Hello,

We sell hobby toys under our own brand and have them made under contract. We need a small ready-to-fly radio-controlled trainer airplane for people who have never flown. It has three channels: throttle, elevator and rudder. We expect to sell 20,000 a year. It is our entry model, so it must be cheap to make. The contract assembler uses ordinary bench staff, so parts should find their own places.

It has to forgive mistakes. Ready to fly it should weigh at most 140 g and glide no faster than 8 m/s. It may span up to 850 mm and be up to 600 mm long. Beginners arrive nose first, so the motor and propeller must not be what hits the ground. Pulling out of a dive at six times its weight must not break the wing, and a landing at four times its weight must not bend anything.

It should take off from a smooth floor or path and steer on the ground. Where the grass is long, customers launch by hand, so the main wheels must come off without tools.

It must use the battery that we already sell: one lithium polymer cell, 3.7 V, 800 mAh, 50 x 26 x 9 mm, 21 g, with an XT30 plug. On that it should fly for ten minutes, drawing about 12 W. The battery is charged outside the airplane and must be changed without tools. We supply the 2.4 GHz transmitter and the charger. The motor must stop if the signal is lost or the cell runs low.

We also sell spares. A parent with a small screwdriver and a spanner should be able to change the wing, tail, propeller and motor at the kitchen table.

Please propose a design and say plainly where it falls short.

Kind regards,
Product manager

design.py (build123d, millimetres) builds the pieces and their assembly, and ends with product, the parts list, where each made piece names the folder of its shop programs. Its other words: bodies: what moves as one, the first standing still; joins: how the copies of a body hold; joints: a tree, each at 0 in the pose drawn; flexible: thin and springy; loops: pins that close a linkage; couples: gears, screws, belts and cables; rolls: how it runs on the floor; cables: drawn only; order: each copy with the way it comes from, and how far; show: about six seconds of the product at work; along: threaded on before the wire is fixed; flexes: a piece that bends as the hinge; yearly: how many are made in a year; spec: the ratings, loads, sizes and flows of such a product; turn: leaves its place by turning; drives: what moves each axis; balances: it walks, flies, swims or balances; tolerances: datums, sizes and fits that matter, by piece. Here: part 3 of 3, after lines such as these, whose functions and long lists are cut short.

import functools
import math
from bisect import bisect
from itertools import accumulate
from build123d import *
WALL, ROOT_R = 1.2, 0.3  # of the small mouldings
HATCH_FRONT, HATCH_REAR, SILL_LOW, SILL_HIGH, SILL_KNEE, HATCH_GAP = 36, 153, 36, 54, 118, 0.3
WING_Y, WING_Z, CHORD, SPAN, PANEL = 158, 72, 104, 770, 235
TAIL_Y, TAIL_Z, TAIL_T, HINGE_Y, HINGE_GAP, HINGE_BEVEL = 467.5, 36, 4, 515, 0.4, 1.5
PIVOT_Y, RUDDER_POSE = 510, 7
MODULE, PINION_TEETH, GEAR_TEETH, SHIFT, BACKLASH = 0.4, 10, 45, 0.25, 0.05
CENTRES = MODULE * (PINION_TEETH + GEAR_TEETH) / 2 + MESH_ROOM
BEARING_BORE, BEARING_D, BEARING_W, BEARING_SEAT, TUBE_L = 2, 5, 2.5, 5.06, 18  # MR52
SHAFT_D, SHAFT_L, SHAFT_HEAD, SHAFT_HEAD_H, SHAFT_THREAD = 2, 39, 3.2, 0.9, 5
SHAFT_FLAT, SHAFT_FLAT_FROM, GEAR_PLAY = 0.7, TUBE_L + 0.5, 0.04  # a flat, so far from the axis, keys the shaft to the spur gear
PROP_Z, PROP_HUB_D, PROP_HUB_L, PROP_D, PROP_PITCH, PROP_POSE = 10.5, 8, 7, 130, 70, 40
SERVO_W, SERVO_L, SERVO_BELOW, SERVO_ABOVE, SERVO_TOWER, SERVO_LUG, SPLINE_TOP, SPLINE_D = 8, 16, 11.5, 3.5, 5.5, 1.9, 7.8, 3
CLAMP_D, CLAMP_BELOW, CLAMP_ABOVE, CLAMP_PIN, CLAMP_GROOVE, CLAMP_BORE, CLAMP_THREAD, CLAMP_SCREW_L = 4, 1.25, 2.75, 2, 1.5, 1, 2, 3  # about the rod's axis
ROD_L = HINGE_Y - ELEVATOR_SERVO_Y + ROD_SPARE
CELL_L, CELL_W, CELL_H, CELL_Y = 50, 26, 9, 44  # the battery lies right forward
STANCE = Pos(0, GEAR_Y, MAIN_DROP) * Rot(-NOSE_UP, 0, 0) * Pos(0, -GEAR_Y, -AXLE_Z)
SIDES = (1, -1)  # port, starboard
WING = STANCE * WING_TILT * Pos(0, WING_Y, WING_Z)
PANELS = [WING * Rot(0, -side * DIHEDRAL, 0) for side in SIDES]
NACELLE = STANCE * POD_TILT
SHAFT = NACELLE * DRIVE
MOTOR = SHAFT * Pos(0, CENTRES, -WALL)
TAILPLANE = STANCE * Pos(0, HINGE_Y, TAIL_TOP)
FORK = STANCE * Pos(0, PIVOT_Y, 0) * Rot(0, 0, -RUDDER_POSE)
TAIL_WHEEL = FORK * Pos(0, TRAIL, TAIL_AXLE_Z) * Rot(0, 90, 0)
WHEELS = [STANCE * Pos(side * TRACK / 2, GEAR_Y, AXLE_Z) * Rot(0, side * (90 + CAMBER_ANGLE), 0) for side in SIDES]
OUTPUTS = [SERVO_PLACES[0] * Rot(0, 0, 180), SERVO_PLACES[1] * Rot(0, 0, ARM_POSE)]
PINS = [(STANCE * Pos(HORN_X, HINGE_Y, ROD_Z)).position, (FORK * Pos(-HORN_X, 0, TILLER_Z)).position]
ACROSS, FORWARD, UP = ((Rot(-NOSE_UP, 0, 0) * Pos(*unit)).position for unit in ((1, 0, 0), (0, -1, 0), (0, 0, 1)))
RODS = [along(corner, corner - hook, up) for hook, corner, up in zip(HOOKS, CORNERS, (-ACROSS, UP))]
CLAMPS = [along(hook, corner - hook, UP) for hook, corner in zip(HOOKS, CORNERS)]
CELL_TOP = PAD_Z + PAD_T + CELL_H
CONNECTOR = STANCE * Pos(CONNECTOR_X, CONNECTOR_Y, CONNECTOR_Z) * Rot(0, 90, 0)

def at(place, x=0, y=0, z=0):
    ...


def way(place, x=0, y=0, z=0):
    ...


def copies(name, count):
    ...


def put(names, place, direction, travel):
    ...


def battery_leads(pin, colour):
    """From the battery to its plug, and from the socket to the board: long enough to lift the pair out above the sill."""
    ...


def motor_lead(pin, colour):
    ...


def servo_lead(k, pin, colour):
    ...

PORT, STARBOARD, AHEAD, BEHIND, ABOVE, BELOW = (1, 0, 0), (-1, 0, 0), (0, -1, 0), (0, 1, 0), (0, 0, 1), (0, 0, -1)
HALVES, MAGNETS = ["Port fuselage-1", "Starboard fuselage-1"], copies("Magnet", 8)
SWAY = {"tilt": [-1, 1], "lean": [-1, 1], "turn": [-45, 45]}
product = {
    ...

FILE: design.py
    "bodies": {
        "airframe": HALVES,
        "propeller": ["Propeller-1", "Propeller shaft-1", "Spur gear-1", "Bearing spacer-1", "Propeller washer-1", "Propeller nut-1", *copies("Bearing inner ring", 2)],
        "motor rotor": ["Motor rotor-1", "Pinion-1"],
        "elevator": ["Elevator-1", "Elevator horn-1", "Horn keeper-1", "Horn screw-1"],
        "elevator arm": ["Servo output-1", "Servo arm-1", "Arm screw-1"],
        "elevator rod": ["Pushrod-1", "Rod keeper-1", "Rod clamp-1", "Clamp screw-1", "Clamp clip-1"],
        "rudder": ["Rudder-1", "Rudder socket-1", "Tail fork-1", "Post clip-1", "Tail axle-1"],
        "rudder arm": ["Servo output-2", "Servo arm-2", "Arm screw-2"],
        "rudder rod": ["Pushrod-2", "Rod keeper-2", "Rod clamp-2", "Clamp screw-2", "Clamp clip-2"],
        "port wheel": ["Main hub-1", "Main tyre-1"],
        "starboard wheel": ["Main hub-2", "Main tyre-2"],
        "tail wheel": ["Tail hub-1", "Tail tyre-1"],
    },
    "joins": [
        [*HALVES, "glue"],
        *[[name, half, "glue"] for half in HALVES for name in ("Boom stiffener-1", "Tray-1", "Front anchor-1", "Rear anchor-1", "Gear socket-1", "Tail seat-1", "Battery pad-1")],
        *[["Gearbox frame-1", half, "glue"] for half in HALVES],  # two dabs of silicone, which peel when the drive is changed
        *[[name, half, "glue"] for name, half in zip(copies("Guide tube", 2), HALVES)],
        ["Battery-1", "Battery pad-1", "glue"],  # only the loop half is stuck to the battery, which peels off the hook half for charging
        *[[name, holder, "glue"] for name, holder in zip(MAGNETS, [*HALVES, *HALVES, "Hatch-1", "Hatch-1", "Pod lid-1", "Pod lid-1"])],
        *[[upper, lower, "magnet"] for upper, lower in zip(MAGNETS[4:], MAGNETS)],
        *[[name, "Wing-1", "glue"] for name in ["Spar cover-1", *copies("Spar tube", 2), *copies("Wing bush", 3), *copies("Wing patch", 4)]],
        *[["Spar joiner-1", name, "glue"] for name in copies("Spar tube", 2)],
        ["Fin-1", "Fin foot-1", "glue"], ["Rudder socket-1", "Rudder-1", "glue"], ["Rudder socket-1", "Tail fork-1", "press"], ["Horn keeper-1", "Elevator-1", "glue"],
        ["Elevator tape-1", "Tailplane-1", "glue"], ["Elevator tape-1", "Elevator-1", "glue"], ["Rudder tape-1", "Fin-1", "glue"], ["Rudder tape-1", "Rudder-1", "glue"],
        ["Tail axle-1", "Tail fork-1", "stake"], ["Tail tyre-1", "Tail hub-1", "glue"],
        ["Gear wire-1", "Gear socket-1", "snap"],
        *[join for k in (1, 2) for join in ([f"Main tyre-{k}", f"Main hub-{k}", "glue"], [f"Wheel retainer-{k}", "Gear wire-1", "glue"], [f"Rod keeper-{k}", f"Pushrod-{k}", "glue"],
                                            [f"Bearing outer ring-{k}", "Gearbox frame-1", "glue"],
                                            [f"Servo socket-{k}", "Control board-1", "solder"], [f"Servo plug-{k}", f"Servo socket-{k}", "press"])],
        ["Antenna-1", "Control board-1", "solder"], ["Motor-1", "Gearbox frame-1", "glue"], ["Pinion-1", "Motor rotor-1", "press"],
        ["Motor socket-1", "Control board-1", "solder"], ["Motor plug-1", "Motor socket-1", "press"], ["Battery plug-1", "Battery socket-1", "press"],
        ["Battery socket-1", "Starboard fuselage-1", "rests"],
    ],
    "joints": [
        {"name": "propeller", "type": "hinge", "on": "airframe", "moves": "propeller", "at": at(SHAFT), "axis": way(SHAFT, z=-1)},
        {"name": "motor rotor", "type": "hinge", "on": "airframe", "moves": "motor rotor", "at": at(MOTOR), "axis": way(SHAFT, z=-1)},
        {"name": "elevator", "type": "hinge", "on": "airframe", "moves": "elevator", "at": at(TAILPLANE), "axis": list(ACROSS), "range": [-20, 20], "flexes": "Elevator tape-1"},
        {"name": "rudder", "type": "hinge", "on": "airframe", "moves": "rudder", "at": at(FORK, z=TAIL_Z - 3), "axis": list(UP), "range": [RUDDER_POSE - 25, RUDDER_POSE + 25], "flexes": "Rudder tape-1"},
        *[joint for name, output, clamp in zip(("elevator", "rudder"), OUTPUTS, CLAMPS) for joint in (
            {"name": f"{name} servo", "type": "hinge", "on": "airframe", "moves": f"{name} arm", "at": at(output, z=SERVO_TOWER - 2), "axis": list(UP), "range": [-40, 40]},
            {"name": f"{name} rod", "type": "ball", "on": f"{name} arm", "moves": f"{name} rod", "at": at(clamp, z=-CLAMP_BELOW - 0.05 - WALL / 2), "axis": list(UP), "range": SWAY})],
        *[{"name": name, "type": "hinge", "on": "airframe", "moves": name, "at": at(wheel), "axis": way(wheel, z=side)} for name, wheel, side in zip(("port wheel", "starboard wheel"), WHEELS, SIDES)],
        {"name": "tail wheel", "type": "hinge", "on": "rudder", "moves": "tail wheel", "at": at(TAIL_WHEEL), "axis": way(TAIL_WHEEL, z=1)},
    ],
    "loops": [{"between": ["elevator rod", "elevator"], "type": "ball", "at": list(PINS[0]), "axis": list(ACROSS)},
              {"between": ["rudder rod", "rudder"], "type": "ball", "at": list(PINS[1]), "axis": list(UP)}],
    "couples": [{"follows": "motor rotor", "drive": "propeller", "ratio": -GEAR_TEETH / PINION_TEETH, "between": ["Pinion-1", "Spur gear-1"]}],
    # the seats that set the gears' centre distance; their core pins are fitted to these bands at the moulds' first trial
    "tolerances": {
        "Gearbox frame": {"features": [*[{"at": [0, 0, z], "size": [-0.04, 0.04]} for z in (-BEARING_W / 2, BEARING_W / 2 - TUBE_L)],
                                       {"at": [0, CENTRES, -2 * WALL], "size": [-0.04, 0.06]}]},
        "Spur gear": {"features": [{"at": [-(SHAFT_D + GEAR_PLAY) / 2, 0, PROP_Z / 2], "size": [-0.03, 0.04]}]},
    },
    "drives": [
        # 2 mN m at 3 A and 38,000 rpm, through 4.5 : 1 at 90%; the propeller takes 7 mN m and pushes 0.75 N
        {"joint": "propeller", "by": ["Motor-1", "Motor rotor-1"], "rated": 0.008, "peak": 0.015, "speed": 50400},
        # the servo stalls at 18 mN m and runs at 750 degrees a second; arm 8, horn 13.4, tiller 7.5
        {"joint": "elevator", "by": ["Servo-1", "Servo output-1"], "rated": 0.015, "peak": 0.03, "speed": 440},
        {"joint": "rudder", "by": ["Servo-2", "Servo output-2"], "rated": 0.008, "peak": 0.016, "speed": 750},
    ],
    "rolls": {"along": [0, -1, 0], "wheels": [["port wheel", "Main tyre-1"], ["starboard wheel", "Main tyre-2"], ["tail wheel", "Tail tyre-1"]]},
    "balances": True,
    # Rails: VBAT, 3.7 V, 3.5 A and 6.1 A at the peak, from the protected cell through the XT30 pair and a 22 AWG flying lead to J1.
    #   VMOT, from VBAT through the 6.3 A fuse F1, feeds the motor alone. +3V0, 0.05 A, from regulator U3 for radio U1 and controller U2.
    # Motor, 3 A: VMOT and the low-side switch Q1, rated for a gate at 3 V, with freewheel diode D1, through J2 and the 24 AWG pair down the pylon.
    #   Blocked, it would draw 10 A: U2's ADC reads the shunt R8 in each pulse and shortens the pulses to hold 5.5 A, and after 0.3 s above 4.5 A
    #   U2 stops the motor until the throttle has been closed. F1 opens only if Q1 fails, and radio and servos then go on working.
    # Elevator and rudder servos, 0.3 A each: VBAT, ground and a pulse from U2, through J3 and J4; their potentiometers are inside them.
    #   U2 mixes up to 3 degrees of up elevator with the throttle, for the nose-down moment that THRUST_ANGLE leaves.
    # Cell voltage: divider R5, R6 to U2, which cuts the motor at 3.1 V or on loss of signal. Antenna: soldered to U1's matching network.
    # There is no stop button: the motor arms only at low throttle, and the battery plug isolates.
    "cables": [
        *battery_leads(0, "red"), *battery_leads(1, "black"), motor_lead(0, "red"), motor_lead(1, "black"),
        *[servo_lead(k, pin, colour) for k in (0, 1) for pin, colour in enumerate(("orange", "red", "brown"))],
    ],
    "order": [
        {"group": "motor", "steps": [{"put": ["Motor-1", "Motor rotor-1"]}, put("Pinion-1", SHAFT, ABOVE, 8)]},
        {"group": "drive", "steps": [
            {"put": ["Gearbox frame-1"]}, put(["Bearing outer ring-2", "Bearing inner ring-2"], SHAFT, ABOVE, 6), put("Bearing spacer-1", SHAFT, BELOW, 20),
            put(["Bearing outer ring-1", "Bearing inner ring-1"], SHAFT, BELOW, 6), put("@motor", SHAFT, BELOW, 25),
            put("Propeller shaft-1", SHAFT, BELOW, 45), put("Spur gear-1", SHAFT, ABOVE, 25)]},
        *[{"group": f"arm {k}", "steps": [{"put": [f"Servo arm-{k}"]}, put(f"Rod clamp-{k}", STANCE, ABOVE, 6), put(f"Clamp clip-{k}", clamp, AHEAD, 6)]} for k, clamp in zip((1, 2), CLAMPS)],
        {"group": "board", "steps": [{"put": ["Control board-1"]}, put(["Antenna-1", "Motor socket-1", *copies("Servo socket", 2)], STANCE, ABOVE, 5)]},
        {"group": "control unit", "steps": [
            {"put": ["Tray-1"]}, *[put([f"Servo-{k}", f"Servo output-{k}"], STANCE, ABOVE, 15) for k in (1, 2)], put(copies("Servo screw", 4), STANCE, ABOVE, 12),
            put("@board", STANCE, ABOVE, 10), put(copies("Board screw", 3), STANCE, ABOVE, 12), put(copies("Servo plug", 2), STANCE, ABOVE, 8),
            put("@arm 1", STANCE, ABOVE, 12), put("@arm 2", STANCE, ABOVE, 12), put(copies("Arm screw", 2), STANCE, ABOVE, 8)]},
        # each half gets its own guide tube, and the halves are closed on rigid parts only
        {"group": "port half", "steps": [{"put": ["Port fuselage-1"]}, put("Guide tube-1", STANCE, STARBOARD, 12)]},
        {"put": ["Starboard fuselage-1"]},
        put(["Guide tube-2", "Boom stiffener-1", "Front anchor-1", "Rear anchor-1", "Gear socket-1", "Tail seat-1"], STANCE, PORT, 25),
        put("@control unit", STANCE, PORT, 30), put("@port half", STANCE, PORT, 30),
        # the rods are fed in from the tail, through their tubes and into the clamps; the tiller rises onto its rod's end
        {"group": "elevator rod", "steps": [{"put": ["Pushrod-1"]}, put("Elevator horn-1", RODS[0], BELOW, 6), put("Rod keeper-1", RODS[0], BELOW, 4)]},
        put("@elevator rod", RODS[0], BEHIND, ROD_L + 10), put("Pushrod-2", RODS[1], BEHIND, ROD_L + 15),
        {"group": "tail wheel", "steps": [{"put": ["Tail hub-1"]}, put("Tail tyre-1", TAIL_WHEEL, ABOVE, 10)]},
        {"group": "tail gear", "steps": [{"put": ["Tail fork-1"]}, put("@tail wheel", FORK, BELOW, 20), put("Tail axle-1", FORK, PORT, 15)]},
        put("@tail gear", STANCE, BELOW, 40), put("Post clip-1", FORK, BEHIND, 8), put("Rod keeper-2", RODS[1], BELOW, 30),

        put(MAGNETS[:2], STANCE, ABOVE, 10), put(MAGNETS[2:4], NACELLE, ABOVE, 10), put("@drive", NACELLE, ABOVE, 30),
        put("Motor plug-1", STANCE, ABOVE, 35),  # on the motor's leads, which are fed down the pylon first
        {"group": "pod lid", "steps": [{"put": ["Pod lid-1"]}, put(MAGNETS[6:], NACELLE, BELOW, 5)]}, put("@pod lid", NACELLE, ABOVE, 18),
        {"group": "tailplane", "steps": [{"put": ["Tailplane-1"]}, put("Elevator tape-1", STANCE, BEHIND, 10), put("Elevator-1", STANCE, BEHIND, 10), put("Horn keeper-1", STANCE, ABOVE, 4)]},
        {"group": "rudder", "steps": [{"put": ["Rudder-1"]}, put("Rudder socket-1", STANCE, BELOW, 8)]},
        {"group": "fin", "steps": [{"put": ["Fin-1"]}, put("Fin foot-1", STANCE, BELOW, 15), put("Rudder tape-1", STANCE, BEHIND, 10), put("@rudder", FORK, BEHIND, 10)]},
        # the tail goes on with three screws and no glue; then both surfaces are set to neutral, and the clamps tightened through the hatch
        put("@tailplane", STANCE, ABOVE, 30), put("Horn screw-1", STANCE, ABOVE, 10), put("@fin", STANCE, ABOVE, 20), put(copies("Tail screw", 2), STANCE, ABOVE, 14),
        *[put(f"Clamp screw-{k}", clamp, ABOVE, 30) for k, clamp in zip((1, 2), CLAMPS)],
        {"group": "spar", "steps": [{"put": ["Spar joiner-1"]}, *[put(f"Spar tube-{k}", panel, (side, 0, 0), 40) for k, panel, side in zip((1, 2), PANELS, SIDES)]]},
        {"group": "wing", "steps": [{"put": ["Wing-1"]}, put("@spar", WING, BELOW, 35), put("Spar cover-1", WING, BELOW, 30), put(copies("Wing patch", 4), WING, BELOW, 10), put(copies("Wing bush", 3), WING, ABOVE, 14)]},
        put("@wing", STANCE, ABOVE, 60), put(copies("Wing screw", 3), WING, ABOVE, 20),
        *[{"group": f"wheel {k}", "steps": [{"put": [f"Main hub-{k}"]}, put(f"Main tyre-{k}", wheel, ABOVE, 14)]} for k, wheel in zip((1, 2), WHEELS)],
        {"group": "main gear", "steps": [{"put": ["Gear wire-1"]}, *[put(name, wheel, ABOVE, 20) for k, wheel in zip((1, 2), WHEELS) for name in (f"@wheel {k}", f"Wheel retainer-{k}")]]},
        put("@main gear", STANCE, BELOW, 15),
        put("Propeller-1", SHAFT, ABOVE, 14), put("Propeller washer-1", SHAFT, ABOVE, 6), put("Propeller nut-1", SHAFT, ABOVE, 6),
        put("Battery pad-1", STANCE, ABOVE, 50),
        # the battery slides in nose first, clear of the pad, and is then pressed down on it; lifting its rear peels it off again
        {"put": ["Battery-1"], "turn": {"at": at(STANCE, 0, CELL_Y - CELL_L / 2, CELL_TOP), "axis": list(ACROSS), "angle": 14}, "path": [list(FORWARD * -19 + UP * 4.7), list(UP * 50)]},
        {"group": "battery connector", "steps": [{"put": ["Battery socket-1"]}, put("Battery plug-1", CONNECTOR, ABOVE, 8)]},  # mated outside, each half on its lead
        put("@battery connector", STANCE, ABOVE, 35),
        {"group": "hatch", "steps": [{"put": ["Hatch-1"]}, put(MAGNETS[4:6], STANCE, BELOW, 5)]},
        {**put("@hatch", STANCE, (0, 1, 0.6), 30), "turn": {"at": at(STANCE, 0, HATCH_FRONT, SILL_LOW + 3), "axis": list(ACROSS), "angle": 15}},
    ],
    "show": [
        {"move": {"rudder": RUDDER_POSE + 25, "elevator": -20}, "seconds": 0.8},
        {"move": {"rudder": RUDDER_POSE - 25, "elevator": 20}, "seconds": 1},
        {"move": {"rudder": RUDDER_POSE, "elevator": 0, "propeller": 360}, "seconds": 0.8},
        {"move": {"propeller": 2160, "roll": 150}, "seconds": 1.6, "steady": True},
        {"move": {"propeller": 5040, "roll": 500, "elevator": 18}, "seconds": 1.8, "steady": True},
    ],
    # With its 1.1 litres of foam at FOAM_DENSITY the airplane weighs 122 g before glue, and balances at 32% of the chord.
    "spec": {"grams": 124, "size": [SPAN, 541, None], "volts": 3.7, "watts": 12, "run_hours": 0.17},
}
